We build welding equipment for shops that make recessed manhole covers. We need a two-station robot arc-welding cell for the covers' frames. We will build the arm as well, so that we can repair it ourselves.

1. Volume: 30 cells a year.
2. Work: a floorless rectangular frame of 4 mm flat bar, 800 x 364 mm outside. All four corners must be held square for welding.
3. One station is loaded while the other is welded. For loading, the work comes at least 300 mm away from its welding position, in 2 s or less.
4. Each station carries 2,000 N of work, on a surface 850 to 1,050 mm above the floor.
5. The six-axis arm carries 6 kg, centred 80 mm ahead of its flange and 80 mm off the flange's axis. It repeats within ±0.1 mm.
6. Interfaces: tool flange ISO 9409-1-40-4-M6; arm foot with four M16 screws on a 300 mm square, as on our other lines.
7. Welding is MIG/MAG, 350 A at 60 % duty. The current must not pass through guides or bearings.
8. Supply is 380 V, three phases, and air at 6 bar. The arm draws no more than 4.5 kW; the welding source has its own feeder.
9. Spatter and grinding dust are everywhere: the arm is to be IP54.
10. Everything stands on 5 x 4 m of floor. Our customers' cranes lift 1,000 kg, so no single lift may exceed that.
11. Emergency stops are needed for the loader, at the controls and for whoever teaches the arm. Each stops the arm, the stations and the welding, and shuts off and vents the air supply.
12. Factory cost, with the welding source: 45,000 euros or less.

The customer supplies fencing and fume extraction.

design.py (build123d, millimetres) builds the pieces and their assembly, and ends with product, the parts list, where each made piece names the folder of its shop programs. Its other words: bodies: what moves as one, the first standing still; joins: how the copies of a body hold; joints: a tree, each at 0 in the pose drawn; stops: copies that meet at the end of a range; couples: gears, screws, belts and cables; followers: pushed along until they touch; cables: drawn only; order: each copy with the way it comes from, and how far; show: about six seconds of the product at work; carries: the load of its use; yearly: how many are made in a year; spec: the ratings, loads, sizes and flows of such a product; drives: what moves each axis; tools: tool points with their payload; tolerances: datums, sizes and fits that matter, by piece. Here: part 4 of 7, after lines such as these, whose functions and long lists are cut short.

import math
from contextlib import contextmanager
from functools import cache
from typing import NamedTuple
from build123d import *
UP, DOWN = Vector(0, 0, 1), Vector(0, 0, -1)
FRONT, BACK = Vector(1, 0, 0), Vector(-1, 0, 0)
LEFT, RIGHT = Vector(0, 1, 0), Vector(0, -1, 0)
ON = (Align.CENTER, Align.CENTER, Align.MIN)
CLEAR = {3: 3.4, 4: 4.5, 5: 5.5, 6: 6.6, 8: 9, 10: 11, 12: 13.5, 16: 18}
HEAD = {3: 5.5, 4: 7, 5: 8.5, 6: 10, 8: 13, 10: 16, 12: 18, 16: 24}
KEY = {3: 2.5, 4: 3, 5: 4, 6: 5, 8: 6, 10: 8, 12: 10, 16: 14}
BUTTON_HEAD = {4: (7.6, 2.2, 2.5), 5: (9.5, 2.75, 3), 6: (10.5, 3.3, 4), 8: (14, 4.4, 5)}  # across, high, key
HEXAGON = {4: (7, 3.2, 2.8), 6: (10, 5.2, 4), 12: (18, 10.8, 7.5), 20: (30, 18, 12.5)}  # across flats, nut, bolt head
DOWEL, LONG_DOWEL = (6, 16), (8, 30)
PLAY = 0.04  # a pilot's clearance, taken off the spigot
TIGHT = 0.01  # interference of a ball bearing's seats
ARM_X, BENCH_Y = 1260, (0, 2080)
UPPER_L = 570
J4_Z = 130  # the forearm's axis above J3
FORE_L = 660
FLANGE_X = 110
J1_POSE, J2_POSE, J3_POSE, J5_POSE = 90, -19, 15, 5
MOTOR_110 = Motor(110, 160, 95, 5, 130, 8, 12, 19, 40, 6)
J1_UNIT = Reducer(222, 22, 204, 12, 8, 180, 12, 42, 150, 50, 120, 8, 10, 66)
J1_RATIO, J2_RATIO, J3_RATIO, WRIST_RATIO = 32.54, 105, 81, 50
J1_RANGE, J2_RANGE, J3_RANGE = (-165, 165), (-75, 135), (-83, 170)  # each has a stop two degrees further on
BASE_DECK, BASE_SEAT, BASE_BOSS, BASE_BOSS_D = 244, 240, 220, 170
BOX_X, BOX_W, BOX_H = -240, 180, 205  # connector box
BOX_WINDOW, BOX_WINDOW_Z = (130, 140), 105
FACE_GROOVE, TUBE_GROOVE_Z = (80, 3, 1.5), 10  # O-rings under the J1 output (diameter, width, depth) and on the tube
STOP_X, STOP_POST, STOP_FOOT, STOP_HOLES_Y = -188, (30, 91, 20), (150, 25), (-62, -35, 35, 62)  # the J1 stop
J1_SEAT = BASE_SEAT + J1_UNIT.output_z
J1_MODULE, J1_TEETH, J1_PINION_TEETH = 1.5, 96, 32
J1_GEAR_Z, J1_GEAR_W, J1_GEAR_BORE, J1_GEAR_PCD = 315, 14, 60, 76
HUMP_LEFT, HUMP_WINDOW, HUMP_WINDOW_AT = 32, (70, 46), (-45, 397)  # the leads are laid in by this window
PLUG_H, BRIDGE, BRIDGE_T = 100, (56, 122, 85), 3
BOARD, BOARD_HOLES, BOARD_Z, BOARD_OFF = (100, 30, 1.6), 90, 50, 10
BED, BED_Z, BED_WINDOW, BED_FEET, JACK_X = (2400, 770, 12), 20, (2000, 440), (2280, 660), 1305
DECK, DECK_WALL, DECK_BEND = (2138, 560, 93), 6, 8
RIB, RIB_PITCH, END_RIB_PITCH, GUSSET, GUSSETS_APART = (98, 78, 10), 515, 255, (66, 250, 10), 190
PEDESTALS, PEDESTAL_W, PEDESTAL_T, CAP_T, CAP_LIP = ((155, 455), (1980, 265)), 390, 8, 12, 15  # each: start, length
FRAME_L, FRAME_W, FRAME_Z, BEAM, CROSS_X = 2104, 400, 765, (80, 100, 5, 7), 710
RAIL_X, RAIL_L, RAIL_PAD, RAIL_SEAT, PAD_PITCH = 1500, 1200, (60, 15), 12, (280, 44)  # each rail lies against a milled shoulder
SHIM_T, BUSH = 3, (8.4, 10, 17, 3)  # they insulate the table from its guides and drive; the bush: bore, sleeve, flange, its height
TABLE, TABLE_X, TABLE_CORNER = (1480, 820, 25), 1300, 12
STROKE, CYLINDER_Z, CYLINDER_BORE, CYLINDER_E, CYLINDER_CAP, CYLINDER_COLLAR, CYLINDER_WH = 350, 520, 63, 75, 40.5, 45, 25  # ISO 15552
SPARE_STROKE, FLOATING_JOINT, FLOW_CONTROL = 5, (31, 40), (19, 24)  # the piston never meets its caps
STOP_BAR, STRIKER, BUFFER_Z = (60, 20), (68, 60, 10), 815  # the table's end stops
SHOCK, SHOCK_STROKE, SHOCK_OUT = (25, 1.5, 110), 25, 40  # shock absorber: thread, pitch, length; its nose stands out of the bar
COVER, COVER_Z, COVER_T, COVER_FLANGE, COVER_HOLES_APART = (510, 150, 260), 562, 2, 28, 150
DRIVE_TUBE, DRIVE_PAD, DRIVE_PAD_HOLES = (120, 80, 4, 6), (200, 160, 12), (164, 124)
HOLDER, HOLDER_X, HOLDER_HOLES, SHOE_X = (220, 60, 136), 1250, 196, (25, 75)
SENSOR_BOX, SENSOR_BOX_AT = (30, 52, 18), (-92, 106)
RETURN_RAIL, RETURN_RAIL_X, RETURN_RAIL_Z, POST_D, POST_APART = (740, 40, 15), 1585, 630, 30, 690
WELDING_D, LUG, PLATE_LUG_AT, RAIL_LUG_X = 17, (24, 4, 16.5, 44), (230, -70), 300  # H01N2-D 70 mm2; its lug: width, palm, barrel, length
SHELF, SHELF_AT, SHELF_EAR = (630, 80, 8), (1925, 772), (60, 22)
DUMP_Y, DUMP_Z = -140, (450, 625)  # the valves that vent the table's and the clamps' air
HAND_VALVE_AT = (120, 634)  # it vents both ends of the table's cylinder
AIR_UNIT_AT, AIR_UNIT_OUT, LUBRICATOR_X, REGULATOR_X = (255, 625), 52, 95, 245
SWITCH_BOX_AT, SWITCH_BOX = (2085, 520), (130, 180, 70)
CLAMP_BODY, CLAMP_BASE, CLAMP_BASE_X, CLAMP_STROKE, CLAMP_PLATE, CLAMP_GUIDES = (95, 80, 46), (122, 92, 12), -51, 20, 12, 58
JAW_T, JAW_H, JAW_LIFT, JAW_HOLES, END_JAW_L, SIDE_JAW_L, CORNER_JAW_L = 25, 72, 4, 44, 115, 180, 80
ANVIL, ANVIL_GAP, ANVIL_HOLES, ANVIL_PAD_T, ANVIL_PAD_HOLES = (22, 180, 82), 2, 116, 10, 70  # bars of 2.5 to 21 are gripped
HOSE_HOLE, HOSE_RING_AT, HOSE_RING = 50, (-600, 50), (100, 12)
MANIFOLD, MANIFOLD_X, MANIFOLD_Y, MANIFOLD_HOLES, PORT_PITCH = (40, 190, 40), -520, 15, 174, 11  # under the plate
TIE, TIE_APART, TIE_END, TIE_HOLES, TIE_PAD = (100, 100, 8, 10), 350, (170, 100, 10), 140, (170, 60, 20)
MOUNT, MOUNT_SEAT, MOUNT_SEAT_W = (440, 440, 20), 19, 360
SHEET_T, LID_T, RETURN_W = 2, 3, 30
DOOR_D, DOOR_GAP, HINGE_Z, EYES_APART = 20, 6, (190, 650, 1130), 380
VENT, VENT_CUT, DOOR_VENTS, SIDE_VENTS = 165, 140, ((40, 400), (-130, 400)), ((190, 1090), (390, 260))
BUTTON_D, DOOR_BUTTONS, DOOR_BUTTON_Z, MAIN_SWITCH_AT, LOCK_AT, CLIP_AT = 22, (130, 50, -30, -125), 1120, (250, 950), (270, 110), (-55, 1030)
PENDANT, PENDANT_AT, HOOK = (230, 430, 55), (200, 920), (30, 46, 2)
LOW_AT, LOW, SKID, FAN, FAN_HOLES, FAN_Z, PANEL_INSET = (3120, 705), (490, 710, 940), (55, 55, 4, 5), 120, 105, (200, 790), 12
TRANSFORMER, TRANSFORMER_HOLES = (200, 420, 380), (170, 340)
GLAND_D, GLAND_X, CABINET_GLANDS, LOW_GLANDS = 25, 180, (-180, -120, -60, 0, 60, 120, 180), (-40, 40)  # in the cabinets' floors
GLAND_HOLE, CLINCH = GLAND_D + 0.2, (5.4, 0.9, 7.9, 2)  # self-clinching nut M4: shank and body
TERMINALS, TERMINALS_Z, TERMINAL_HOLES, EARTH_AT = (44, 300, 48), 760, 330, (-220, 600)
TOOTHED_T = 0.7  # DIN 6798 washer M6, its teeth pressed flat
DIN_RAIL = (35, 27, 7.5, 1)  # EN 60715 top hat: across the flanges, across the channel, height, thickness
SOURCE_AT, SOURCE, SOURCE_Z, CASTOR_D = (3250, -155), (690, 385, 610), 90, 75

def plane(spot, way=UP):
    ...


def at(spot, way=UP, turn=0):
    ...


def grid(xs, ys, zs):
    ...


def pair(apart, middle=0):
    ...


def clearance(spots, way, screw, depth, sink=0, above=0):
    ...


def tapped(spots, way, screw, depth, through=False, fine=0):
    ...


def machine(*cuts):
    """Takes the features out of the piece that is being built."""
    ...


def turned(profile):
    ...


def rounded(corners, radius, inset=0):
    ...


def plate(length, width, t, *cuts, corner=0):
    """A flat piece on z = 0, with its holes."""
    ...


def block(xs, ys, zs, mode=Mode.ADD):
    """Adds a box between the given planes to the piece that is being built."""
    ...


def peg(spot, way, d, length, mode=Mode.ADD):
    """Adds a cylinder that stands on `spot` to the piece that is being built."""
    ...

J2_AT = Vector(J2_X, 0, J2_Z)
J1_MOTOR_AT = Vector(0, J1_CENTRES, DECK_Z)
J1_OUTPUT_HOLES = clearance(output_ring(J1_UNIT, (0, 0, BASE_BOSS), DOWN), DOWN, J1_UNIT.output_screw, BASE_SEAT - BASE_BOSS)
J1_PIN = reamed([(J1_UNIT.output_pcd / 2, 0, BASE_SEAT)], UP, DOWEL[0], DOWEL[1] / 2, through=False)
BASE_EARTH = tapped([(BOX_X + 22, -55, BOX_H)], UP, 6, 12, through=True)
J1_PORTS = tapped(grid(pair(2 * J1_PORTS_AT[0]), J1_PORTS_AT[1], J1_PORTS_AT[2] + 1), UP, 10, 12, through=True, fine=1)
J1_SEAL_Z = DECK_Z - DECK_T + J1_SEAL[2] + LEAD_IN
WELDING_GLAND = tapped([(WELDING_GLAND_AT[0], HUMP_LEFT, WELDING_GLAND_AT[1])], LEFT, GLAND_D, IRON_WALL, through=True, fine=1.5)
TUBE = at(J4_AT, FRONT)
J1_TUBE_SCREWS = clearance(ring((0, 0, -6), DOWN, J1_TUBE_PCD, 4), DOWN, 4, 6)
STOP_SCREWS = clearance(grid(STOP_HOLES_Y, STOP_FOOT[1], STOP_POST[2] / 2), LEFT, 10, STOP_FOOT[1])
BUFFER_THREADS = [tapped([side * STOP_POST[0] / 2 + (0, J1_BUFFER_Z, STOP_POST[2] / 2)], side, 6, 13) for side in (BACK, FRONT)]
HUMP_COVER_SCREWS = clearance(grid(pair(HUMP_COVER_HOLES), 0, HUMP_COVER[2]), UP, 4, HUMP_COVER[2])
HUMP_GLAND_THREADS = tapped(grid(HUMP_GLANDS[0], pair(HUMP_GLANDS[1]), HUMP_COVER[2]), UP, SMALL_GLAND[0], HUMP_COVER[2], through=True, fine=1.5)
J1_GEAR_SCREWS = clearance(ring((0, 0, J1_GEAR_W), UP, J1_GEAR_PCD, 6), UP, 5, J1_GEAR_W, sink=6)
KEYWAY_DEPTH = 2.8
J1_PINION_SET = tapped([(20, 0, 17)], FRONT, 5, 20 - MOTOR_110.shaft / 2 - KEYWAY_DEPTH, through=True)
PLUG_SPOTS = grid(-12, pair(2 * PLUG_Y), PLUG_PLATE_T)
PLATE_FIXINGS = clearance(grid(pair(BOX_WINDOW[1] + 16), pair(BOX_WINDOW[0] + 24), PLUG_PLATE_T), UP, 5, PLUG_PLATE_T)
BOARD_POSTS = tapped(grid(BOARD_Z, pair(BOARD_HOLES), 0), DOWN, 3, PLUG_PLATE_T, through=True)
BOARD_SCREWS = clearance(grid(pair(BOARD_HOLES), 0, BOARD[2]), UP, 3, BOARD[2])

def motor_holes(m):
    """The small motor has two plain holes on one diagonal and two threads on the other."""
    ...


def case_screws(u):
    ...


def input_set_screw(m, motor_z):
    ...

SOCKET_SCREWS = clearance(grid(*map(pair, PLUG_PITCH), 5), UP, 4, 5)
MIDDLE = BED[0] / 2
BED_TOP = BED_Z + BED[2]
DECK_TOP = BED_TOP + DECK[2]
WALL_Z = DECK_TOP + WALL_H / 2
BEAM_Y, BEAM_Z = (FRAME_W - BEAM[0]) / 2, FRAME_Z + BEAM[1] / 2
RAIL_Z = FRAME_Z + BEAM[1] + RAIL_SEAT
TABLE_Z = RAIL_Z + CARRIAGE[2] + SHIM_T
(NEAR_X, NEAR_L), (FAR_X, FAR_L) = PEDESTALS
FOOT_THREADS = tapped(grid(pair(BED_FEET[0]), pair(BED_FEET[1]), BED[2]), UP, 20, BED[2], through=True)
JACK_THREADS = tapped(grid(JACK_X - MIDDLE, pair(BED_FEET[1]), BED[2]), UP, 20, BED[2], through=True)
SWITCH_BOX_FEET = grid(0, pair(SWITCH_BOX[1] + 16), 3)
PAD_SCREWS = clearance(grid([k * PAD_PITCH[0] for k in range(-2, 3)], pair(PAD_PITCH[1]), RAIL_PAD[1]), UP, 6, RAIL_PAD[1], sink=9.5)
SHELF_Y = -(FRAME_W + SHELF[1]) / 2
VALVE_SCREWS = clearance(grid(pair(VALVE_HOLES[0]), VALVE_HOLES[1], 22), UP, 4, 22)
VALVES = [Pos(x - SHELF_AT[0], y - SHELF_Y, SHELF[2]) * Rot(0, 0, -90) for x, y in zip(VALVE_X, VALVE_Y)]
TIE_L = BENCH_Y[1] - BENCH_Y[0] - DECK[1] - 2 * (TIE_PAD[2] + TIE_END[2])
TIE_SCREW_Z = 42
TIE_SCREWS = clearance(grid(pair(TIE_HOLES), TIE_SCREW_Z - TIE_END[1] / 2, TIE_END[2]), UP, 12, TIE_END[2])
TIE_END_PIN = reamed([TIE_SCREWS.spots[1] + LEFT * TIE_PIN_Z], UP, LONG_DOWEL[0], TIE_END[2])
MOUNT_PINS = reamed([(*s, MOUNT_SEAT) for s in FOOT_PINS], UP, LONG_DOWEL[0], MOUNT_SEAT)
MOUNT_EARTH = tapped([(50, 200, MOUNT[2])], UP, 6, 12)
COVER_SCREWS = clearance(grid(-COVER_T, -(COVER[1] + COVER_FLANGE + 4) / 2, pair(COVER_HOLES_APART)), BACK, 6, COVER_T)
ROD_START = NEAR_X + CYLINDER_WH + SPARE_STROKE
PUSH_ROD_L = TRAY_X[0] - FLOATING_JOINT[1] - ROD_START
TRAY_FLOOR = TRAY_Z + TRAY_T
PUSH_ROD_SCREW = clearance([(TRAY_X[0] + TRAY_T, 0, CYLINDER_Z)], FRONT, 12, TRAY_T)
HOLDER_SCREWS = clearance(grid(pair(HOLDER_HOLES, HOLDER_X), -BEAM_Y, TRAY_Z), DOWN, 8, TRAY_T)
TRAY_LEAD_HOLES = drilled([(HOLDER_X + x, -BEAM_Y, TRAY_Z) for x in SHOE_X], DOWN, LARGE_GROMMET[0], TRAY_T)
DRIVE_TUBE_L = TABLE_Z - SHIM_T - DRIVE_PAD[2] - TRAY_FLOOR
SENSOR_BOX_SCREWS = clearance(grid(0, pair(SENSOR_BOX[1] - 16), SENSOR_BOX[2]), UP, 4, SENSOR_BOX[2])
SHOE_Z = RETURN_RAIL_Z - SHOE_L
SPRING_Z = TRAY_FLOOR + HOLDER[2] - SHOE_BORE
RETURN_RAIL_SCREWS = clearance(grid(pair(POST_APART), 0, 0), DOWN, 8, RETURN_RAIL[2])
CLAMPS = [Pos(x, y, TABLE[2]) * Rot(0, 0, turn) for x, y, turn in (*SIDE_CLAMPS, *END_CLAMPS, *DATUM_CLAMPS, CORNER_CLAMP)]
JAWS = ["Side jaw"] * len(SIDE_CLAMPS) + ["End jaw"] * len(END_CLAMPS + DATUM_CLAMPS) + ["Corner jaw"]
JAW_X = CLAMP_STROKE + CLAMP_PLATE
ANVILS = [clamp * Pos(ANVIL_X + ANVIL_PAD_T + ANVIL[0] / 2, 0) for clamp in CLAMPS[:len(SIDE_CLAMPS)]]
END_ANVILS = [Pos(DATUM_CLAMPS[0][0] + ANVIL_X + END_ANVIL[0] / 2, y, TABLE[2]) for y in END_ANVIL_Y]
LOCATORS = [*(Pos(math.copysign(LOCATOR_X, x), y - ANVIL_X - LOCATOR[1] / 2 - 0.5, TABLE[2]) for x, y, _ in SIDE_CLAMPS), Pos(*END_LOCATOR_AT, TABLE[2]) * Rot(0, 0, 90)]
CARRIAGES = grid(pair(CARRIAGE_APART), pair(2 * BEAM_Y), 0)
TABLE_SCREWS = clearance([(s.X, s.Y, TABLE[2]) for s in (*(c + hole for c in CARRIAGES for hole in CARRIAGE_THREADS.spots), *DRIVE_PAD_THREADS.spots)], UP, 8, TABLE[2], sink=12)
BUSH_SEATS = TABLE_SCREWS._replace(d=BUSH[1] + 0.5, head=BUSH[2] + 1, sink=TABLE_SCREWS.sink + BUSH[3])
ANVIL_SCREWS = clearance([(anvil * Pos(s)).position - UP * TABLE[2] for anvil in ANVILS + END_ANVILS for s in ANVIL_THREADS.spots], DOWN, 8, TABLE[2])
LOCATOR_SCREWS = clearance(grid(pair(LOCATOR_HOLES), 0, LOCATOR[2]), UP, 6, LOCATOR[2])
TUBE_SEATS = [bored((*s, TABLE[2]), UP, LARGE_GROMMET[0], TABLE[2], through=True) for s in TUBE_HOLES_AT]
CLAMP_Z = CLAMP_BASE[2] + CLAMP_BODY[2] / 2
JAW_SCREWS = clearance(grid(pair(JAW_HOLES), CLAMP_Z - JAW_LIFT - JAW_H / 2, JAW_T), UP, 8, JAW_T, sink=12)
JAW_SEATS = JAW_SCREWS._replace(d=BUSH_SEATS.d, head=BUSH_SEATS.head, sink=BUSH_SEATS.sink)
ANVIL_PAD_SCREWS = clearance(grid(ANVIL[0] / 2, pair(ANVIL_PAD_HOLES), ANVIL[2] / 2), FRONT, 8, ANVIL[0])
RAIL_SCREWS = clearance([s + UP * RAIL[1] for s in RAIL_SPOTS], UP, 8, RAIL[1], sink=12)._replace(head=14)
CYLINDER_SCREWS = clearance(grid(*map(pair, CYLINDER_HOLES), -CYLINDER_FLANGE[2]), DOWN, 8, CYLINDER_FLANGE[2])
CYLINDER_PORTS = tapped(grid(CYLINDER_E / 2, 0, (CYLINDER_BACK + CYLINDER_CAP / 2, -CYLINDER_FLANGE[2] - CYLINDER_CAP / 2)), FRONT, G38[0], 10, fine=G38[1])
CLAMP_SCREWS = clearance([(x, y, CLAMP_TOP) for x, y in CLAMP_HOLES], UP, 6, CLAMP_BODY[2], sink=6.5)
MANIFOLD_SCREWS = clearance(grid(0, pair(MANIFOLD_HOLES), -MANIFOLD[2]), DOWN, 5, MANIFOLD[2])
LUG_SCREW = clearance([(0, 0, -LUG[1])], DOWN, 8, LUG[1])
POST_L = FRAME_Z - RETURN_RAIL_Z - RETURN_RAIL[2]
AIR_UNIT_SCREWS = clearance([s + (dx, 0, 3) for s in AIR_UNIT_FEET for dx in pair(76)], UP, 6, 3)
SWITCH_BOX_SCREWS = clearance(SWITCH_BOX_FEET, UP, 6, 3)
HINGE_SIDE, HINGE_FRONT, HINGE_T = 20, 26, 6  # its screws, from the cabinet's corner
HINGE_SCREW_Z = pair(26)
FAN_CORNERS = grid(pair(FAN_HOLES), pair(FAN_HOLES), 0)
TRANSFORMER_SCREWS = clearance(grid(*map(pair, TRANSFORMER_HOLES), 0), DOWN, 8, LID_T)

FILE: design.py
def make_gland_nut():
    with BuildPart() as nut:
        add(hexagon(32, 6))
        Hole(GLAND_D / 2)
    return nut.part


DIN_RAIL_SCREWS = clearance(grid(0, pair(TERMINAL_HOLES), DIN_RAIL[3]), UP, 4, DIN_RAIL[3])


def make_din_rail():
    width, channel, height, t = DIN_RAIL
    length = pair(TERMINAL_HOLES + 20)
    with BuildPart() as rail:
        block(pair(channel), length, (0, height))
        block(pair(width), length, (height - t, height))
        block(pair(channel - 2 * t), length, (t, height), Mode.SUBTRACT)
        machine(DIN_RAIL_SCREWS)
    return rail.part


def make_terminal_strip():
    """Its feet hook round the flanges of the EN 60715 rail."""
    (width, length, top), (flanges, channel, height, t) = TERMINALS, DIN_RAIL
    with BuildPart() as strip:
        block(pair(width), pair(length), (height - 3, top))
        block(pair(flanges), pair(length), (height - t, height), Mode.SUBTRACT)
        block(pair(channel + 4), pair(length), (0, height), Mode.SUBTRACT)
        with BuildSketch(Plane.XY.offset(top)):
            with GridLocations(1, length / 24, 1, 23):
                Rectangle(width, 0.5)
        extrude(amount=-top / 2, mode=Mode.SUBTRACT)
    return strip.part


def make_main_switch():
    with BuildPart() as switch:
        add(plate(100, 100, 10, corner=8))
        peg((0, 0, 0), UP, 72, 24)
        block(pair(84), pair(18), (10, 48))
        peg((0, 0, 0), DOWN, BUTTON_D, 40)
    return switch.part


LOCK_GRIP = DOOR_D + SHEET_T


def make_lock_barrel():
    with BuildPart() as barrel:
        add(turned([(11.4, 0.1 - LOCK_GRIP), (BUTTON_D, 0.1 - LOCK_GRIP), (BUTTON_D, 0), (28, 0), (28, 5, 2), (17, 5), (17, -4), (11.4, -4)]))
        with BuildSketch(Plane.XY.offset(-10.1)):  # the quarter in which the spindle's tab turns
            Circle(9)
            with Locations((-1.5, -1.5)):
                Rectangle(12, 12, align=(Align.MIN, Align.MIN), mode=Mode.INTERSECT)
        extrude(amount=4.2, mode=Mode.SUBTRACT)
    return barrel.part


def make_lock_spindle():
    with BuildPart() as spindle:
        add(turned([(0, -LOCK_GRIP), (11.3, -LOCK_GRIP), (11.3, -4), (16, -4), (16, -2), (0, -2)]))
        block(pair(7), pair(7), (-2, 4))  # for the key
        block(pair(8), pair(8), (-LOCK_GRIP - 3, -LOCK_GRIP))
        block((0, 8), pair(3), (-10, -6))
    return spindle.part


def make_lock_cam():
    with BuildPart() as cam:
        with BuildSketch(Plane.XY.offset(-LOCK_GRIP)):
            SlotCenterPoint((0, 18), (0, 36), 18)
            Rectangle(8, 8, mode=Mode.SUBTRACT)
        extrude(amount=-3)
    return cam.part


CLIP_SCREW = clearance([(0, 0, 3)], UP, 4, 3)


def make_cable_clip():
    with BuildPart() as clip:
        add(plate(30, 56, 3, CLIP_SCREW, corner=3))
        block((-15, -11), pair(50), (0, 22))
        block((-15, 0), (8, 25), (19, 22))
        block((-15, 0), (-25, -8), (19, 22))
    return clip.part


# The hinge is drawn about the cabinet's corner
HINGE_PIN, KNUCKLE_D = Vector(-DOOR_D - 2, -2, 0), 15
FIXED_LEAF_SCREWS = clearance(grid(HINGE_SIDE, -HINGE_T, HINGE_SCREW_Z), RIGHT, 4, HINGE_T)
DOOR_LEAF_SCREWS = clearance(grid(-DOOR_D - HINGE_T, HINGE_FRONT, HINGE_SCREW_Z), BACK, 4, HINGE_T)


def make_fixed_leaf():
    with BuildPart() as leaf:
        block((HINGE_PIN.X, HINGE_SIDE + 12), (-HINGE_T, 0), pair(44))
        block((HINGE_PIN.X + 4, HINGE_PIN.X + 10), (-18, 0), pair(44))  # stop at 180 degrees
        peg(HINGE_PIN + DOWN * 28, UP, KNUCKLE_D, 56)
        peg(HINGE_PIN + DOWN * 10.1, UP, KNUCKLE_D + 0.4, 20.2, Mode.SUBTRACT)
        peg(HINGE_PIN + DOWN * 11, UP, 6, 22)
        machine(FIXED_LEAF_SCREWS)
    return leaf.part


def make_door_leaf():
    with BuildPart() as leaf:
        block((-DOOR_D - HINGE_T, -DOOR_D), (HINGE_PIN.Y, HINGE_FRONT + 16), pair(44))
        for way in (UP, DOWN):
            peg(HINGE_PIN + way * 10, way, KNUCKLE_D + 0.4, 20, Mode.SUBTRACT)
        peg(HINGE_PIN + DOWN * 10, UP, KNUCKLE_D, 20)
        peg(HINGE_PIN + DOWN * 10, UP, 6.1, 20, Mode.SUBTRACT)
        machine(DOOR_LEAF_SCREWS)
    return leaf.part


def make_filter_vent():
    with BuildPart() as vent:
        add(plate(VENT, VENT, 8, corner=6))
        chamfer(vent.faces().sort_by(Axis.Z)[-1].edges(), 3)
        block(pair(VENT_CUT - 0.4), pair(VENT_CUT - 0.4), (-20, 0))
        for s in (-1, 1):
            block(pair(20), (s * (VENT_CUT / 2 - 1), s * (VENT_CUT / 2 + 0.5)), (-SHEET_T - 3, -SHEET_T))  # barbs
        block(pair(VENT_CUT - 3.4), pair(VENT_CUT - 3.4), (-20, 2), Mode.SUBTRACT)
        with GridLocations(1, 13, 1, 10):
            Box(VENT_CUT - 8, 7, 20, rotation=(30, 0, 0), mode=Mode.SUBTRACT)
    return vent.part


def make_eye_bolt():
    with BuildPart() as bolt:
        add(turned([(0, -20.5), (12, -20.5, 1), (12, 0), (30, 0), (30, 4.5), (8, 10), (0, 10)]))
        with Locations(at((0, 0, 26), FRONT)):
            Torus(21, 6)
    return bolt.part


# The pendant hangs by its eye, y upward
PENDANT_TOP = -30


def make_pendant():
    width, height, t = PENDANT
    side = [(width * 0.36, -height), (width * 0.38, -height * 0.52), (width / 2, -height * 0.46), (width / 2, 0)]
    with BuildPart() as pendant:
        extrude(rounded([(x, y + PENDANT_TOP) for x, y in side + [(-x, y) for x, y in side[::-1]]], 22), amount=t, dir=UP)
        chamfer(pendant.faces().sort_by(Axis.Z)[-1].edges(), 8)
        with BuildSketch(Plane.XY.offset(t / 2)):
            with Locations((0, -14)):
                RectangleRounded(64, 52, 12)
            with Locations((0, -12)):
                RectangleRounded(HOOK[0] + 10, 24, 3, mode=Mode.SUBTRACT)
        extrude(amount=10, both=True)
    return pendant.part


def make_pendant_screen():
    with BuildPart() as screen:
        block(pair(150), (-230, -110), (0, 1.5))
    return screen.part


def make_pendant_keys():
    with BuildPart() as keys:
        block(pair(130), (-430, -265), (0, 1.5))
        with Locations((0, -348, 0)):
            with GridLocations(24, 22, 5, 7):
                Box(18, 15, 3.5, align=ON)
    return keys.part


def make_pendant_strap():
    with BuildPart() as strap:
        block((-26, 0), (-440, -255), (6, 50))
        fillet(strap.edges().filter_by(Axis.Z).group_by(Axis.X)[0], 18)
    return strap.part


FAN_THREADS = tapped(FAN_CORNERS, UP, 4, 12, through=True)
GUARD_SCREWS = clearance([s + UP * 2 for s in FAN_CORNERS], UP, 4, 2)


def make_fan():
    with BuildPart() as fan:
        block(pair(FAN), pair(FAN), (-38, 0))
        peg((0, 0, 0), DOWN, FAN - 4, 34, Mode.SUBTRACT)
        peg((0, 0, -3), DOWN, 50, 34)
        with Locations((0, 0, -36)):
            with PolarLocations(42, 4):
                Cylinder(15, 6, mode=Mode.SUBTRACT)
        with Locations((0, 0, -18)):
            with PolarLocations(39, 5):
                Box(34, 36, 1.5, rotation=(35, 0, 0))
        machine(FAN_THREADS)
    return fan.part


def make_fan_guard():
    with BuildPart() as guard:
        with BuildSketch():
            for r in range(FAN // 2, 10, -9):
                Circle(r)
                Circle(r - 2, mode=Mode.SUBTRACT)
            with PolarLocations(FAN_HOLES / 2 ** 1.5, 4, 45):
                Rectangle(FAN_HOLES / 2 ** 0.5, 3)
            with Locations(*FAN_CORNERS):
                Circle(6)
        extrude(amount=2)
        machine(GUARD_SCREWS)
    return guard.part


TRANSFORMER_THREADS = tapped(TRANSFORMER_SCREWS.spots, DOWN, 8, 15)


def make_transformer():
    depth, width, height = TRANSFORMER
    with BuildPart() as transformer:
        block(pair(70), pair(width - 50), (25, height))
        for y in pair(TRANSFORMER_HOLES[1]):
            block(pair(depth), pair(50, y), (0, 25))
        with Locations((0, 0, 95)):
            with GridLocations(1, width / 3, 1, 3):
                add(plate(depth - 40, width / 3 - 8, height - 165, corner=35))
        machine(TRANSFORMER_THREADS)
    return transformer.part


# The welding source stands on z = 0
SOURCE_TOP = SOURCE_Z + SOURCE[2]
BEZEL_Z, BEZEL_OUT = 370, 45
SOURCE_PANEL = at((-BEZEL_OUT + 20, 0, 585), BACK)


def make_source_case():
    depth, width, _ = SOURCE
    with BuildPart() as case:
        block((0, depth), pair(width), (SOURCE_Z, SOURCE_TOP))
        fillet(case.edges().filter_by(Axis.X).group_by(Axis.Z)[-1], 12)
        block((0, 35), pair(width - 50), (SOURCE_Z + 15, SOURCE_Z + 185), Mode.SUBTRACT)  # terminal bay
        for y in pair(width):
            with BuildSketch(plane((270, y, 255), RIGHT)):
                with GridLocations(85, 22, 4, 13):
                    Rectangle(62, 12)  # louvres
            extrude(amount=4, both=True, mode=Mode.SUBTRACT)
            with Locations(*[at(spot, LEFT * y) for spot in grid((20, depth - 20), y, (SOURCE_Z + 25, 420, SOURCE_TOP - 35))]):
                Cylinder(5, 6)  # screw heads
    return case.part


def make_source_bezel():
    width = SOURCE[1]
    with BuildPart() as bezel:
        with BuildSketch(Plane.XZ):
            Polygon((0, BEZEL_Z), (0, SOURCE_TOP), (-BEZEL_OUT, SOURCE_TOP), (-BEZEL_OUT, SOURCE_TOP - 30), (20 - BEZEL_OUT, SOURCE_TOP - 40), (20 - BEZEL_OUT, 490), (-BEZEL_OUT, 470), (-BEZEL_OUT, BEZEL_Z), align=None)
        extrude(amount=width / 2 - 28, both=True)
        for s in (-1, 1):
            block((-BEZEL_OUT, 0), (s * (width / 2 - 28), s * width / 2), (BEZEL_Z, SOURCE_TOP))
        fillet(bezel.edges().filter_by(Axis.X).group_by(Axis.Z)[-1], 12)
        block((-BEZEL_OUT - 8, 0), (-150, -60), (BEZEL_Z - 70, BEZEL_Z + 60))  # breaker
    return bezel.part


def make_source_panel():
    return plate(140, SOURCE[1] - 80, 3, corner=6)


def make_source_keys():
    with BuildPart() as keys:
        block((-40, 55), (35, 135), (3, 5))
        with Locations((-14, 85, 5)):
            with GridLocations(32, 24, 2, 4):
                Box(12, 14, 1.5, align=ON)
    return keys.part


def make_source_knob():
    return turned([(0, 3), (48, 3), (48, 8), (34, 10), (32, 26, 2), (0, 26)])


def make_source_display():
    with BuildPart() as display:
        block((22, 52), pair(56), (3, 5))
    return display.part


def make_source_lever():
    return plate(60, 56, 18, corner=6)


def make_castor():
    with BuildPart() as castor:
        peg((0, -14, CASTOR_D / 2), LEFT, CASTOR_D, 28)
        block(pair(40), pair(38), (CASTOR_D / 2 - 8, SOURCE_Z - 4))
        block(pair(64), pair(50), (SOURCE_Z - 4, SOURCE_Z))
    return castor.part


def make_source_eye():
    with BuildPart() as eye:
        peg((0, 0, 0), UP, 24, 7)
        with Locations(at((0, 0, 22), FRONT)):
            Torus(16, 4.5)
    return eye.part


# ================================================================ standard screws, nuts and washers
def socket_screw(d, length, head, key, depth):
    with BuildPart() as screw:
        add(turned([(0, -length), (d, -length, min(0.12 * d, 0.6)), *head]))
        with BuildSketch(Plane.XY.offset(head[-1][1])):
            RegularPolygon(key / 2, 6, major_radius=False)
        extrude(amount=-depth, mode=Mode.SUBTRACT)
    return screw.part


def cap_screw(d, length):
    return socket_screw(d, length, [(d, 0), (HEAD[d], 0), (HEAD[d], d, 0.1 * d), (0, d)], KEY[d], 0.55 * d)


def button_screw(d, length):
    across, high, key = BUTTON_HEAD[d]
    return socket_screw(d, length, [(d, 0), (across, 0), (across, 0.15 * high), (0.9 * across, 0.4 * high), (0.42 * across, high), (0, high)], key, 0.6 * high)


def set_screw(d, length):
    return socket_screw(d, length, [(d, 0), (0, 0)], d / 2, 0.39 * length)


def hexagon(flats, height):
    with BuildPart() as body:
        with BuildSketch():
            RegularPolygon(flats / 2, 6, major_radius=False)
        extrude(amount=height)
        add(turned([(0, 0), (flats, 0), (1.16 * flats, 0.062 * flats), (1.16 * flats, height - 0.062 * flats), (flats, height), (0, height)]), mode=Mode.INTERSECT)
    return body.part


def hex_nut(d):
    with BuildPart() as nut:
        add(hexagon(*HEXAGON[d][:2]))
        Hole(d / 2)
    return nut.part


def hex_bolt(d, length):
    with BuildPart() as bolt:
        add(hexagon(*HEXAGON[d][::2]))
        add(turned([(0, -length), (d, -length, 0.6), (d, 0), (0, 0)]))
    return bolt.part


WASHERS = {8: (8.4, 16, 1.6), 10: (10.5, 20, 2), 16: (17, 30, 3)}  # ISO 7089


def make_washer(size):
    bore, outside, t = size
    return turned([(bore, 0), (outside, 0), (outside, t), (bore, t)])


def make_clinch_nut():
    shank, deep, body, high = CLINCH
    return turned([(4, -deep), (shank, -deep), (shank, 0), (body, 0), (body, high), (4, high)])


def make_clinch_stud():
    return turned([(0, 0), (6, 0), (6, 16, 0.6), (0, 16)])


def make_toothed_washer():
    return turned([(6.4, 0), (11, 0), (11, TOOTHED_T), (6.4, TOOTHED_T)])


def make_dowel(size):
    d, length = size
    return turned([(0, 0), (d, 0, 0.6), (d, length, 0.6), (0, length)])


def make_diamond_pin():
    """Its head bears on two lands, along y, and gives 0.1 either way along x: it clocks a piece that a pilot or a round pin centres."""
    d, length = DOWEL
    with BuildPart() as pin:
        add(turned([(0, 0), (d + 2 * TIGHT, 0, 0.6), (d + 2 * TIGHT, length / 2), (d - PLAY, length / 2), (d - PLAY, length, 0.6), (0, length)]))
        with BuildSketch(Plane.XY.offset(length / 2)):
            Circle(d)
            Polygon((2.4, 0), (0, 3.7), (-2.4, 0), (0, -3.7), align=None, mode=Mode.SUBTRACT)
        extrude(amount=length, mode=Mode.SUBTRACT)
    return pin.part


# ================================================================ where every copy goes, on which body, and in what order
PLACES, BODIES, STEPS = {}, {"frame": []}, [[]]
JOINS, JOINTS, STOPS, COUPLES, FOLLOWERS, DRIVES, CABLES = [], [], [], [], [], [], []
LIFT = UP * 300
LOCKED = "Thread lock screw"  # bought precoated; the arm's other screws and set screws, all 12.9, get locking compound as they go in


def xyz(vector):
    return [round(v, 5) + 0 for v in vector]


def spot(place, point=(0, 0, 0)):
    return (place * Pos(point)).position


def way(place, local=UP):
    return spot(place, local) - place.position


def copy(name, body, place):
    PLACES.setdefault(name, []).append(place)
    BODIES.setdefault(body, []).append(f"{name}-{len(PLACES[name])}")
    return BODIES[body][-1]


def step(copies, *moves, **words):
    """The moves lead from the copies' place outward."""
    route = {"path": [xyz(m) for m in moves]} if moves[1:] else {"from": xyz(moves[0].normalized()), "travel": round(moves[0].length)} if moves and STEPS[-1] else {}
    STEPS[-1].append({"put": copies, **route, **words})
    return copies


def put(name, body, place, *moves, **words):
    """One copy; its moves are given in its own coordinates."""
    return step([copy(name, body, place)], *(way(place, m) for m in moves or [LIFT]), **words)[0]


def put_all(name, body, places, *moves):
    return step([copy(name, body, place) for place in places], *(way(places[0], m) for m in moves or [LIFT]))


def put_unit(place, move, *parts):
    """The parts of a bought unit, together; each is (name, body) or (name, body, its own place)."""
    return step([copy(name, body, own[0] if own else place) for name, body, *own in parts], way(place, move))


def screws(body, place, cut, length, kind="Screw", then=()):
    """A screw in each of the clearance holes of the piece that lies at `place`; `then` leads on from the holes."""
    d = next(size for size, hole in CLEAR.items() if hole == cut.d)
    copies = [copy(f"{kind} M{d}x{length}", body, place * at(s - cut.way * cut.sink, cut.way)) for s in cut.spots]
    step(copies, *(way(place, move) for move in (cut.way * (length + cut.sink + 2), *then)))


def grommet(name, body, place, wall, *then):
    join("press", wall, put(name, body, place, UP * 12, *then))


def clinch(body, place, cut, wall):
    """A self-clinching nut behind each of the holes."""
    join("press", wall, *put_all("Clinch nut", body, [place * at(s - cut.way * SHEET_T, -cut.way) for s in cut.spots], UP * 8))


def grub(body, place, cut, d, length, tip):
    return put(f"Set screw M{d}x{length}", body, place * at((tip + length, 0, cut.spots[0].Z), FRONT), UP * 12)


@contextmanager
def aside(group, *moves):
    """What is put inside is built aside, and goes in as one."""
    STEPS.append([])
    yield
    steps = STEPS.pop()
    STEPS[-1].append({"group": group, "steps": steps})
    step(["@" + group], *moves)


def join(kind, first, *others):
    JOINS.extend([first, other, kind] for other in others)


def joint(name, kind, on, moves, place, axis=UP, span=None, **words):
    JOINTS.append({"name": name, "type": kind, "on": on, "moves": moves, "at": xyz(place.position), "axis": xyz(way(place, axis)), **({"range": list(span)} if span else {}), **words})


def air_slide(name, on, place, axis, span, unit, newtons, speed, stops=None):
    joint(name, "slide", on, name, place, axis, span)
    STOPS.extend({"joint": name, "at": end, "between": list(between)} for end, between in zip(span, stops or [unit[::-1]] * 2))
    DRIVES.append({"joint": name, "by": unit, "rated": newtons, "peak": newtons, "speed": speed})


def fit_earth_screw(place):
    put("Toothed washer", "frame", place, UP * 20)
    put("Button screw M6x10", "frame", place * Pos(0, 0, TOOTHED_T), UP * 20)


def lying(point, outward):
    return Plane(point, x_dir=outward, z_dir=outward.cross(UP)).location


# The strikers' faces with the table at home, and the noses of the shock absorbers that they meet
STRIKER_FACES = [lying((TABLE_X + out.X * (DRIVE_TUBE[0] / 2 + STRIKER[2]), 0, BUFFER_Z), UP.cross(out)) for out in (BACK, FRONT)]
SHOCK_NOSES = [Pos(travel, 0) * face * Rot(0, 180, 0) for face, travel in zip(STRIKER_FACES, (0, STROKE))]
BENCH_EARTH = at((SWITCH_BOX_AT[0], PEDESTAL_W / 2, SWITCH_BOX_AT[1] + SWITCH_BOX_FEET[0].Y), LEFT)


def weld_bench(n, bench):
    """MAG fillet welds throughout."""
    middle = bench * Pos(MIDDLE, 0, BED_TOP)
    bed = put("Bed", "frame", middle * Pos(0, 0, -BED[2]))
    deck = put("Deck", "frame", middle)
    join("weld", bed, deck)
    for out, turn in ((FRONT, 0), (BACK, 180)):
        end = put("Deck end", "frame", middle * lying(out * DECK[0] / 2, UP.cross(out)))
        join("weld", end, deck, bed)
        for rib in put_all("Bed rib", "frame", [middle * Rot(0, 0, turn) * Pos(DECK[0] / 2 + DECK_WALL, k * END_RIB_PITCH) for k in (-1, 0, 1)]):
            join("weld", rib, end, bed)
        for rib in put_all("Bed rib", "frame", [middle * Rot(0, 0, turn + 90) * Pos(DECK[1] / 2, k * RIB_PITCH) for k in range(-2, 3)]):
            join("weld", rib, deck, bed)
    inward = LEFT if n == 1 else RIGHT
    join("weld", deck, *put_all("Tie pad", "frame", [bench * lying(Vector(x, 0, BED_TOP + TIE_SCREW_Z) + inward * DECK[1] / 2, UP.cross(inward)) for x in pair(TIE_APART, ARM_X)]))
    caps = []
    for (x, length), size, walls in zip(PEDESTALS, ("Long", "Short"), (("Cylinder wall", "Rod wall"), ("Plain wall", "Plain wall"))):
        ends = [put(name, "frame", bench * at((wall_x, 0, WALL_Z), BACK), FRONT * 700) for name, wall_x in zip(walls, (x + PEDESTAL_T, x + length))]
        for y in (PEDESTAL_T - PEDESTAL_W / 2, PEDESTAL_W / 2):
            side = put(f"{size} side", "frame", bench * at((x + length / 2, y, WALL_Z), RIGHT), LEFT * 700)
            join("weld", side, deck, *ends)
            join("weld", put("Pedestal gusset", "frame", bench * Pos(x + length / 2, math.copysign(PEDESTAL_W / 2, y), DECK_TOP) * Rot(0, 0, math.copysign(90, y)), UP * 700), side, deck)
        join("weld", deck, *ends)
        caps.append(put(f"{size} cap", "frame", bench * Pos(x + length / 2, 0, FRAME_Z - CAP_T)))
        join("weld", caps[-1], *ends, *BODIES["frame"][-5:-1:2])
    for y in pair(GUSSETS_APART):
        join("weld", put("Pedestal gusset", "frame", bench * Pos(FAR_X, y, DECK_TOP) * Rot(0, 0, 180), FRONT * 200, LEFT * 600), ends[0], deck)
    with aside(f"top frame {n}", LIFT):
        frame = bench * Pos(MIDDLE, 0, BEAM_Z)
        beams = [put(name, "frame", frame * lying(out * BEAM_Y, out), FRONT * 200) for name, out in (("Long beam", RIGHT), ("Rear beam", LEFT))]
        for out in (BACK, FRONT):
            join("weld", put("End beam", "frame", frame * lying(out * (FRAME_L - BEAM[0]) / 2, out), FRONT * 200), *beams)
        join("weld", put("Cross beam", "frame", bench * lying((CROSS_X, 0, BEAM_Z), FRONT), LEFT * 200), *beams)
        for nose in SHOCK_NOSES:
            join("weld", put("Stop bar", "frame", bench * nose * Pos(0, 0, -SHOCK_OUT - STOP_BAR[1]), LEFT * 200), *beams)
        join("weld", put("Valve shelf", "frame", bench * Pos(SHELF_AT[0], SHELF_Y, SHELF_AT[1]), RIGHT * 100), beams[0])
        join("weld", beams[0], *put_all("Weld stud", "frame", [bench * at((x, -BEAM_Y, FRAME_Z), DOWN) for x in pair(POST_APART, RETURN_RAIL_X)], UP * 50))
    for cap in caps:
        join("weld", cap, *beams)
    corners, jacks = ([middle * Pos(s.X, s.Y) for s in cut.spots] for cut in (FOOT_THREADS, JACK_THREADS))
    put_all("Levelling foot", "frame", [p * Pos(0, 0, -BED_TOP) for p in corners], DOWN * 60)
    put_all("Lock nut", "frame", corners + jacks, UP * 100)
    put_all("Jack bolt", "frame", [p * Pos(0, 0, 70 - BED_TOP) for p in jacks], UP * 100)
    fit_earth_screw(bench * BENCH_EARTH)


def fit_clamp(name, table, place, jaw):
    put("Clamp base", table, place * Pos(CLAMP_BASE_X, 0))
    with aside(name, LIFT):
        unit = put_unit(place, LIFT, ("Clamp cylinder", table), ("Clamp slide", name))
        put("Jaw shim", name, place * lying((JAW_X, 0, CLAMP_Z), LEFT), UP * 60)
        face = place * lying((JAW_X + SHIM_T, 0, JAW_LIFT + JAW_H / 2), LEFT)
        put(jaw, name, face, UP * 60)
        put_all("Insulating bush", name, [face * Pos(s + DOWN * JAW_SEATS.sink) for s in JAW_SEATS.spots], UP * 40)
        put_all("Washer M8", name, [face * Pos(s + DOWN * JAW_SCREWS.sink) for s in JAW_SCREWS.spots], UP * 40)
        screws(name, face * Pos(0, 0, WASHERS[8][2]), JAW_SCREWS, 25)  # 13 N m, with locking compound
    screws(table, place, CLAMP_SCREWS, 65, "Bright screw")
    air_slide(name, table, place * Pos(0, 0, CLAMP_Z), FRONT, (-CLAMP_STROKE, 0), unit, 480, 100)


MANIFOLD_AT, PLATE_LUG, RAIL_LUG = Pos(MANIFOLD_X, MANIFOLD_Y), Pos(*PLATE_LUG_AT) * Rot(0, 0, 180), Pos(RAIL_LUG_X, 0) * Rot(0, 0, 90)


def fit_lug(body, place, *then):
    put("Cable lug", body, place, DOWN * 20, *then)
    screws(body, place, LUG_SCREW, 16, "Bright screw", then)


VALVE_PARTS = {"Solenoid valve": ("Valve plug", "Valve silencer"), "Table valve": ("Table valve plug", "Table silencer"), "Dump valve": ("Dump valve plug", "Dump silencer")}
DUMP_VALVES = [at((NEAR_X + NEAR_L, DUMP_Y, z), FRONT, 180) for z in DUMP_Z]
HAND_VALVE = at((NEAR_X + NEAR_L, *HAND_VALVE_AT), FRONT, 180)
SENSOR_BOX_PLACE = at((HOLDER_X + SENSOR_BOX_AT[0], -BEAM_Y - HOLDER[1] / 2, TRAY_FLOOR + SENSOR_BOX_AT[1]), RIGHT)
HOSE_LOOP = [(1350, -225, 435, 1, 0, 0), (1780, -300, 490, 0.85, -0.1, 0.5), (1865, -315, 580, 0.5, 0, 0.85)]  # where the clamps' hoses are tied together


def fit_valve(name, place, move, plugs, exhausts):
    parts = [(VALVE_PARTS[name][0], place * plug) for plug in (Location(), Pos(9, 0) * Rot(0, 0, 180))[:plugs]]
    parts += [(VALVE_PARTS[name][1], place * at((x, -17.5, 11), RIGHT)) for x in pair(38)[:exhausts]]
    put_unit(place, move, (name, "frame"), *[(part, "frame", own) for part, own in parts])
    screws("frame", place, VALVE_SCREWS, 30)


def fit_shock(name, nose, out, striker):
    """It is screwed in or out to set the table's end position, and locked by its nut; the plunger stands `out` of its nose."""
    body, plunger = step([copy("Shock absorber", "frame", nose), copy("Shock plunger", name, nose * Pos(0, 0, out))], way(nose, DOWN * 90), LIFT)
    put("Shock nut", "frame", nose * at((0, 0, -SHOCK_OUT - STOP_BAR[1]), DOWN), UP * 60, RIGHT * 300)
    span = (-out, SHOCK_STROKE - out)
    joint(name, "slide", "frame", name, nose, UP, span)
    STOPS.extend({"joint": name, "at": end, "between": [plunger, body]} for end in span)
    FOLLOWERS.append({"joint": name, "between": [plunger, striker], "toward": 1})
    return striker, body

def fit_bench(n, bench):
    table, top = f"table {n}", bench * Pos(TABLE_X, 0, TABLE_Z)
    for y in pair(2 * BEAM_Y):
        rail = bench * Pos(RAIL_X, y, RAIL_Z)
        put("Rail pad", "frame", rail * Pos(0, 0, -RAIL_SEAT))
        screws("frame", rail * Pos(0, 0, -RAIL_SEAT), PAD_SCREWS, 12, LOCKED)
        put("Rail", "frame", rail)
        screws("frame", rail, RAIL_SCREWS, 25)
    put_all("Carriage", table, [bench * Pos(TABLE_X + c.X, c.Y, RAIL_Z) for c in CARRIAGES], BACK * 900)
    with aside(f"drive arm {n}", DOWN * 190, RIGHT * 700):
        bent_tray = put("Drive tray", table, bench)
        tube = put("Drive tube", table, bench * Pos(TABLE_X, 0, TRAY_FLOOR + DRIVE_TUBE_L / 2))
        join("weld", tube, bent_tray, put("Drive pad", table, top * Pos(0, 0, -SHIM_T - DRIVE_PAD[2])))
        strikers = [put("Striker", table, bench * face * Pos(0, 0, -STRIKER[2]), UP * 60) for face in STRIKER_FACES]
        join("weld", tube, *strikers)
        for s in TRAY_LEAD_HOLES.spots:
            grommet("Cable grommet", table, bench * at(s, DOWN), bent_tray)
    stops = [fit_shock(f"shock {n}{end}", bench * nose, out, striker) for end, nose, out, striker in zip("ab", SHOCK_NOSES, (0, SHOCK_STROKE), strikers)]
    put_all("Carriage shim", table, [top * Pos(c + DOWN * SHIM_T) for c in CARRIAGES])
    put("Drive shim", table, top * Pos(0, 0, -SHIM_T))
    with aside(f"fixture plate {n}", LIFT):
        fixture = put("Fixture plate", table, top)
        join("press", fixture, put("Hose ring", table, top * Pos(*HOSE_RING_AT, TABLE[2])))
        for seat in TUBE_SEATS:
            grommet("Cable grommet", table, top * Pos(seat.spots[0]), fixture)
        for anvil in ANVILS:
            put("Anvil", table, top * anvil)
            put("Anvil pad", table, top * anvil * lying((-ANVIL[0] / 2 - ANVIL_PAD_T, 0, ANVIL[2] / 2), LEFT), LEFT * 100)
            screws(table, top * anvil, ANVIL_PAD_SCREWS, 30, "Button screw")
        put_all("End anvil", table, [top * anvil for anvil in END_ANVILS])
        screws(table, top, ANVIL_SCREWS, 40)
        for locator in LOCATORS:
            put("Locator", table, top * locator)
            screws(table, top * locator, LOCATOR_SCREWS, 20, "Button screw")
        put("Manifold", table, top * MANIFOLD_AT, DOWN * 40)
        screws(table, top * MANIFOLD_AT, MANIFOLD_SCREWS, 50)
        fit_lug(table, top * PLATE_LUG)
    put_all("Insulating bush", table, [top * Pos(s + DOWN * BUSH_SEATS.sink) for s in BUSH_SEATS.spots], UP * 40)
    put_all("Washer M8", table, [top * Pos(s + DOWN * TABLE_SCREWS.sink) for s in TABLE_SCREWS.spots], UP * 40)
    screws(table, top * Pos(0, 0, WASHERS[8][2]), TABLE_SCREWS, 25, "Bright screw")  # 13 N m, with locking compound
    with aside(f"cylinder {n}", BACK * 1100):
        wall = bench * at((NEAR_X, 0, CYLINDER_Z), FRONT)
        unit = put_unit(wall, LIFT, ("Table cylinder", "frame"), ("Piston rod", table, wall * Pos(0, 0, SPARE_STROKE)))
        put_all("Flow control", "frame", [wall * at(s, FRONT, -90) for s in CYLINDER_PORTS.spots], UP * 20)
        put("Push rod", table, wall * Pos(0, 0, ROD_START - NEAR_X), UP * 60)  # screwed home on the rod's shoulder, with locking compound
        put("Floating joint", table, wall * Pos(0, 0, ROD_START - NEAR_X + PUSH_ROD_L), UP * 40)
    screws("frame", wall, CYLINDER_SCREWS, 20)
    screws(table, bench, PUSH_ROD_SCREW, 25, LOCKED)
    air_slide(table, "frame", wall, UP, (0, STROKE), unit, 1680, 300, stops)
    with aside(f"cover {n}", BACK * 600):
        cover = bench * Pos(NEAR_X, 0, COVER_Z)
        halves = [put("Cover half", "frame", cover * Rot(turn, 0, 0)) for turn in (0, 180)]
        join("weld", put("Cover end", "frame", cover * at((COVER_T - COVER[0], 0, 0), BACK)), *halves)  # TIG, dressed flush
        join("weld", *halves)
    for turn in (0, 180):
        screws("frame", cover * Rot(turn, 0, 0), COVER_SCREWS, 10, "Button screw")
    put_all("Insulator", "frame", [bench * Pos(x, -BEAM_Y, FRAME_Z - POST_L) for x in pair(POST_APART, RETURN_RAIL_X)], DOWN * 20, RIGHT * 300)
    return_rail = bench * Pos(RETURN_RAIL_X, -BEAM_Y, RETURN_RAIL_Z)
    put("Return rail", "frame", return_rail, RIGHT * 300)
    screws("frame", return_rail, RETURN_RAIL_SCREWS, 25, then=[RIGHT * 300])
    fit_lug("frame", return_rail * RAIL_LUG, BACK * 300)
    with aside(f"return contact {n}", RIGHT * 300):
        put("Shoe holder", table, bench * Pos(HOLDER_X, -BEAM_Y, TRAY_FLOOR))
        for name, z in (("Shoe spring", SPRING_Z), ("Return shoe", SHOE_Z)):
            put_all(name, table, [bench * Pos(HOLDER_X + x, -BEAM_Y, z) for x in SHOE_X], UP * 100)
        put("Sensor box", table, bench * SENSOR_BOX_PLACE, UP * 40)
        screws(table, bench * SENSOR_BOX_PLACE, SENSOR_BOX_SCREWS, 30)
    screws(table, bench, HOLDER_SCREWS, 30)
    for letter, clamp, jaw in zip("abcdefghi", CLAMPS, JAWS):
        fit_clamp(f"clamp {n}{letter}", table, top * clamp, jaw)
    shelf = bench * Pos(SHELF_AT[0], SHELF_Y, SHELF_AT[1])
    fit_valve("Table valve", shelf * VALVES[0], FRONT * 300, plugs=2, exhausts=2)
    for valve in VALVES[1:]:
        fit_valve("Solenoid valve", shelf * valve, FRONT * 300, plugs=1, exhausts=2)
    for valve in DUMP_VALVES:
        fit_valve("Dump valve", bench * valve, RIGHT * 300, plugs=1, exhausts=1)
    put("Hand valve", "frame", bench * HAND_VALVE, LEFT * 300)
    screws("frame", bench * HAND_VALVE, VALVE_SCREWS, 30)
    air = bench * at((AIR_UNIT_AT[0], -PEDESTAL_W / 2, AIR_UNIT_AT[1]), RIGHT)
    put_unit(air, LIFT, ("Filter body", "frame"), ("Air tee", "frame"), ("Regulator body", "frame"),
             *[("Air knob", "frame", air * at((x, 30, AIR_UNIT_OUT), LEFT)) for x in (0, REGULATOR_X)],
             *[("Air bowl", "frame", air * at((x, -30, AIR_UNIT_OUT), RIGHT)) for x in (0, LUBRICATOR_X)],
             *[(part, "frame", air * Pos(x, 0, AIR_UNIT_OUT + 35)) for x in (0, REGULATOR_X) for part in ("Gauge", "Gauge dial", "Gauge needle")])
    screws("frame", air, AIR_UNIT_SCREWS, 10, "Button screw")
    box = bench * at((SWITCH_BOX_AT[0], -PEDESTAL_W / 2, SWITCH_BOX_AT[1]), RIGHT)
    put_unit(box, LIFT, ("Switch box", "frame"), ("Switch front", "frame", box * Pos(0, 0, SWITCH_BOX[2])))
    screws("frame", box, SWITCH_BOX_SCREWS, 10, "Button screw")
    step([copy("Hose tie", body, bench * at(p[:3], p[3:])) for body, p in zip((table, "frame", "frame"), HOSE_LOOP)], RIGHT * 300)


ARM_Y = sum(BENCH_Y) / 2
MOUNT_AT = Pos(ARM_X, ARM_Y, BED_TOP + TIE[1])


def tie_benches():
    ends = [Pos(x, ARM_Y, BED_TOP + TIE[1] / 2) * lying(out * (TIE_L / 2 + TIE_END[2]), out.cross(UP)) for x in pair(TIE_APART, ARM_X) for out in (RIGHT, LEFT)]
    with aside("ties", UP * 1200):
        ties = put_all("Floor tie", "frame", [at((x, ARM_Y, BED_TOP + TIE[1] / 2), LEFT) for x in pair(TIE_APART, ARM_X)])
        for k, end in enumerate(ends):
            join("weld", put("Tie end", "frame", end, DOWN * 100), ties[k // 2])
        mount = put("Mount plate", "frame", MOUNT_AT)
        join("weld", mount, *ties)
        join("press", mount, put("Entry grommet", "frame", BASE))
        join("press", mount, *put_all("Long dowel", "frame", [MOUNT_AT * Pos(s + DOWN * LONG_DOWEL[1] / 2) for s in MOUNT_PINS.spots], UP * 40))
        fit_earth_screw(MOUNT_AT * Pos(MOUNT_EARTH.spots[0]))
    for k, end in enumerate(ends, 1):
        screws("frame", end, TIE_SCREWS, 25, then=[UP * 150, LEFT * 1200])
        join("press", f"Tie end-{k}", put("Long dowel", "frame", end * Pos(TIE_END_PIN.spots[0] + DOWN * (LONG_DOWEL[1] - 6)), UP * 150, LEFT * 1200))


BASE = MOUNT_AT * Pos(0, 0, MOUNT_SEAT) * Rot(0, 0, 180)
TURRET = BASE * Rot(0, 0, J1_POSE)
UPPER = TURRET * Pos(J2_AT) * Rot(0, J2_POSE, 0)
ELBOW = UPPER * Pos(0, 0, UPPER_L) * Rot(0, -J3_POSE, 0)
CARTRIDGE = ELBOW * TUBE
FOREARM = ELBOW * Pos(FORE_L, 0, J4_Z)
HAND = FOREARM * Rot(0, -J5_POSE, 0) * at((0, 0, 0), FRONT)
FLANGE = HAND * Pos(0, 0, FLANGE_X)


def axis(name, on, moves, place, span, motor, rated, peak, speed, **words):
    joint(name, "hinge", on, moves, place, UP, span)
    DRIVES.append({"joint": name, "by": motor, "rated": rated, "peak": peak, "speed": speed, "brake": True, **words})


def follows(body, on, place, drive, between, **words):
    """A shaft on a hinge of its own, which turns with `drive`."""
    joint(body, "hinge", on, body, place)
    COUPLES.append({"follows": body, "drive": drive, "between": between, **words})


def from_pose(span, pose):
    return [end - pose for end in span]


def press_diamond_pins(body, place, cut, casting):
    """They go into the bare casting, backed by an anvil, so that no reducer's bearing takes the force; their heads slip into the reducers' outputs."""
    join("press", casting, *put_all("Diamond pin", body, [place * at(s - cut.way * DOWEL[1] / 2, cut.way) for s in cut.spots], UP * 60))


def fit_hub(holes, d, length):
    """Hardened washers spread the screws' preload, 32 kN at J2 and 20 kN at J3, to 150 MPa on the casting."""
    put_all(f"Washer M{d}", "upper arm", [UPPER * at(s, RIGHT) for s in holes.spots], UP * 100)
    screws("upper arm", UPPER * Pos(RIGHT * WASHERS[d][2]), holes, length)


def fit_sockets(places):
    for name, place in zip(("Power", "Signal"), places):
        put_unit(place, UP * 40, (f"{name} socket", "frame"), (f"{name} plug", "frame"))
        screws("frame", place, SOCKET_SCREWS, 10, LOCKED)


CONNECTOR_PLATE = BASE * at((BOX_X, 0, BOX_WINDOW_Z), BACK)
HUMP_COVER_PLACE = TURRET * at((HUMP_WINDOW_AT[0], HUMP_LEFT, HUMP_WINDOW_AT[1]), LEFT)
LEAD_CLAMP = CONNECTOR_PLATE * at((PLUG_SPOTS[0].X, 0, -BRIDGE[2]), DOWN, 180)


def fit_j1():
    join("press", put("Turret", "turret", TURRET), put("J1 lip seal", "turret", TURRET * at((0, 0, J1_SEAL_Z), DOWN), UP * 120))
    unit_at, motor_at = TURRET * at((0, 0, J1_SEAT), DOWN), TURRET * at(J1_MOTOR_AT, DOWN) * Rot(0, 0, 90 + 180 / J1_PINION_TEETH)
    output_at = BASE * at((0, 0, J1_SEAT), DOWN)
    with aside("J1 reducer", DOWN * 150):
        _, output, shaft = put_unit(unit_at, LIFT, ("J1 reducer", "turret"), ("J1 output", "frame", output_at), ("J1 input", "J1 input"))
        put("J1 O-ring", "turret", unit_at * Pos(0, 0, -J1_UNIT.below / 2), DOWN * 40)
        wheel = put("J1 gear", "J1 input", TURRET * Pos(0, 0, J1_GEAR_Z), UP * 40)
        screws("J1 input", TURRET * Pos(0, 0, J1_GEAR_Z), J1_GEAR_SCREWS, 14)
    screws("turret", unit_at, case_screws(J1_UNIT), 35)
    with aside("base", DOWN * 100):
        press_diamond_pins("frame", BASE, J1_PIN, put("Base", "frame", BASE))
        put("Face O-ring", "frame", BASE * Pos(0, 0, BASE_SEAT - FACE_GROOVE[2] / 2), UP * 60)
        fit_earth_screw(BASE * Pos(BASE_EARTH.spots[0]))
    screws("frame", BASE, J1_OUTPUT_HOLES, 35)
    with aside("J1 tube", DOWN * 400):
        put("J1 tube", "frame", BASE * Pos(0, 0, BASE_BOSS))
        put("Tube O-ring", "frame", BASE * Pos(0, 0, BASE_BOSS + TUBE_GROOVE_Z), UP * 160)
    screws("frame", BASE * Pos(0, 0, BASE_BOSS), J1_TUBE_SCREWS, 14)
    put("Cable gland", "turret", TURRET * at(WELDING_GLAND.spots[0], LEFT), UP * 200)
    with aside("hump cover", way(HUMP_COVER_PLACE) * 200):  # on flange sealant
        put("Hump cover", "turret", HUMP_COVER_PLACE)
        put_all("Small gland", "turret", [HUMP_COVER_PLACE * Pos(s) for s in HUMP_GLAND_THREADS.spots], UP * 30)
    screws("turret", HUMP_COVER_PLACE, HUMP_COVER_SCREWS, 12, "Button screw")
    put_all("Grease plug", "turret", [TURRET * Pos(s + DOWN) for s in J1_PORTS.spots], UP * 20)
    case_at = TURRET * at(J1_MOTOR_AT, DOWN) * Rot(0, 0, 180)
    with aside("J1 motor", UP * 350):
        motor = put_unit(motor_at, LIFT, ("Motor 110", "turret", case_at), ("Rotor 110", "J1 rotor"))
        pinion = put("J1 pinion", "J1 rotor", motor_at, UP * 50)
        grub("J1 rotor", motor_at, J1_PINION_SET, 5, 6, MOTOR_110.shaft / 2 + KEYWAY_DEPTH - 0.3)
    screws("turret", case_at, motor_holes(MOTOR_110)[0], 25)
    axis("J1", "frame", "turret", BASE, from_pose(J1_RANGE, J1_POSE), motor, 300, 900, 175)
    follows("J1 input", "turret", unit_at, "J1", [shaft, output], ratio=-J1_RATIO, unit=True)
    follows("J1 rotor", "turret", motor_at, "J1 input", [pinion, wheel], ratio=-J1_TEETH / J1_PINION_TEETH)
    stop = BASE * lying((STOP_X - STOP_POST[2] / 2, 0, BOX_H), LEFT)
    with aside("J1 stop", LIFT):
        put("J1 stop", "frame", stop)
        for cut in BUFFER_THREADS:
            put("J1 buffer", "frame", stop * at(cut.spots[0], cut.way), UP * 80)
    screws("frame", stop, STOP_SCREWS, 35)
    door = CONNECTOR_PLATE
    with aside("connector plate", way(door) * 150):
        join("weld", put("Connector plate", "frame", door), bridge := put("Lead bridge", "frame", LEAD_CLAMP * Pos(0, 0, -BRIDGE[2]), UP * 40))
        join("press", bridge, put("J1 lead clamp", "frame", LEAD_CLAMP, UP * 40))
        fit_sockets([door * Pos(s) for s in PLUG_SPOTS])
        put_all("Board post", "frame", [door * at(s, DOWN) for s in BOARD_POSTS.spots], UP * 20)
        board = door * at((BOARD_Z, 0, -BOARD_OFF), DOWN, 90)
        put("Battery board", "frame", board, UP * 30)
        screws("frame", board, BOARD_SCREWS, 6)
    screws("frame", door, PLATE_FIXINGS, 12)


def fit_barrel(name, unit, size, motor, body, driven, place, seat, face, length, turn):
    """A cycloidal reducer and its motor in a barrel; gives the motor's parts. All three large motors are set on flange sealant."""
    unit_at, motor_at = place * at((0, seat, 0), RIGHT), place * at((0, face, 0), RIGHT)
    with aside(f"{name} reducer", way(unit_at) * 150):
        output_at = UPPER * at((0, seat, UPPER_L * (name == "J3")), RIGHT)
        _, output = put_unit(unit_at, LIFT, (f"{name} reducer", body), (f"{name} output", driven, output_at))
        put(f"{name} O-ring", body, unit_at * Pos(0, 0, -unit.below / 2), DOWN * 80)
    screws(body, unit_at, case_screws(unit), length)
    with aside(f"{name} motor", way(motor_at, DOWN) * 150):
        parts = put_unit(motor_at, LIFT, (f"Motor {size}", body, motor_at * Rot(0, 0, turn)), (f"Rotor {size}", f"{name} rotor"))
        shaft = put(f"{name} input", f"{name} rotor", unit_at, UP * 70)
        grub(f"{name} rotor", unit_at, input_set_screw(motor, seat - face), 5, 4, motor.shaft / 2 + KEYWAY_DEPTH - 0.3)
    screws(body, motor_at, motor_holes(motor)[0], 25)
    follows(f"{name} rotor", body, motor_at, name, [shaft, output], ratio=J2_RATIO if name == "J2" else J3_RATIO, unit=True)
    return parts
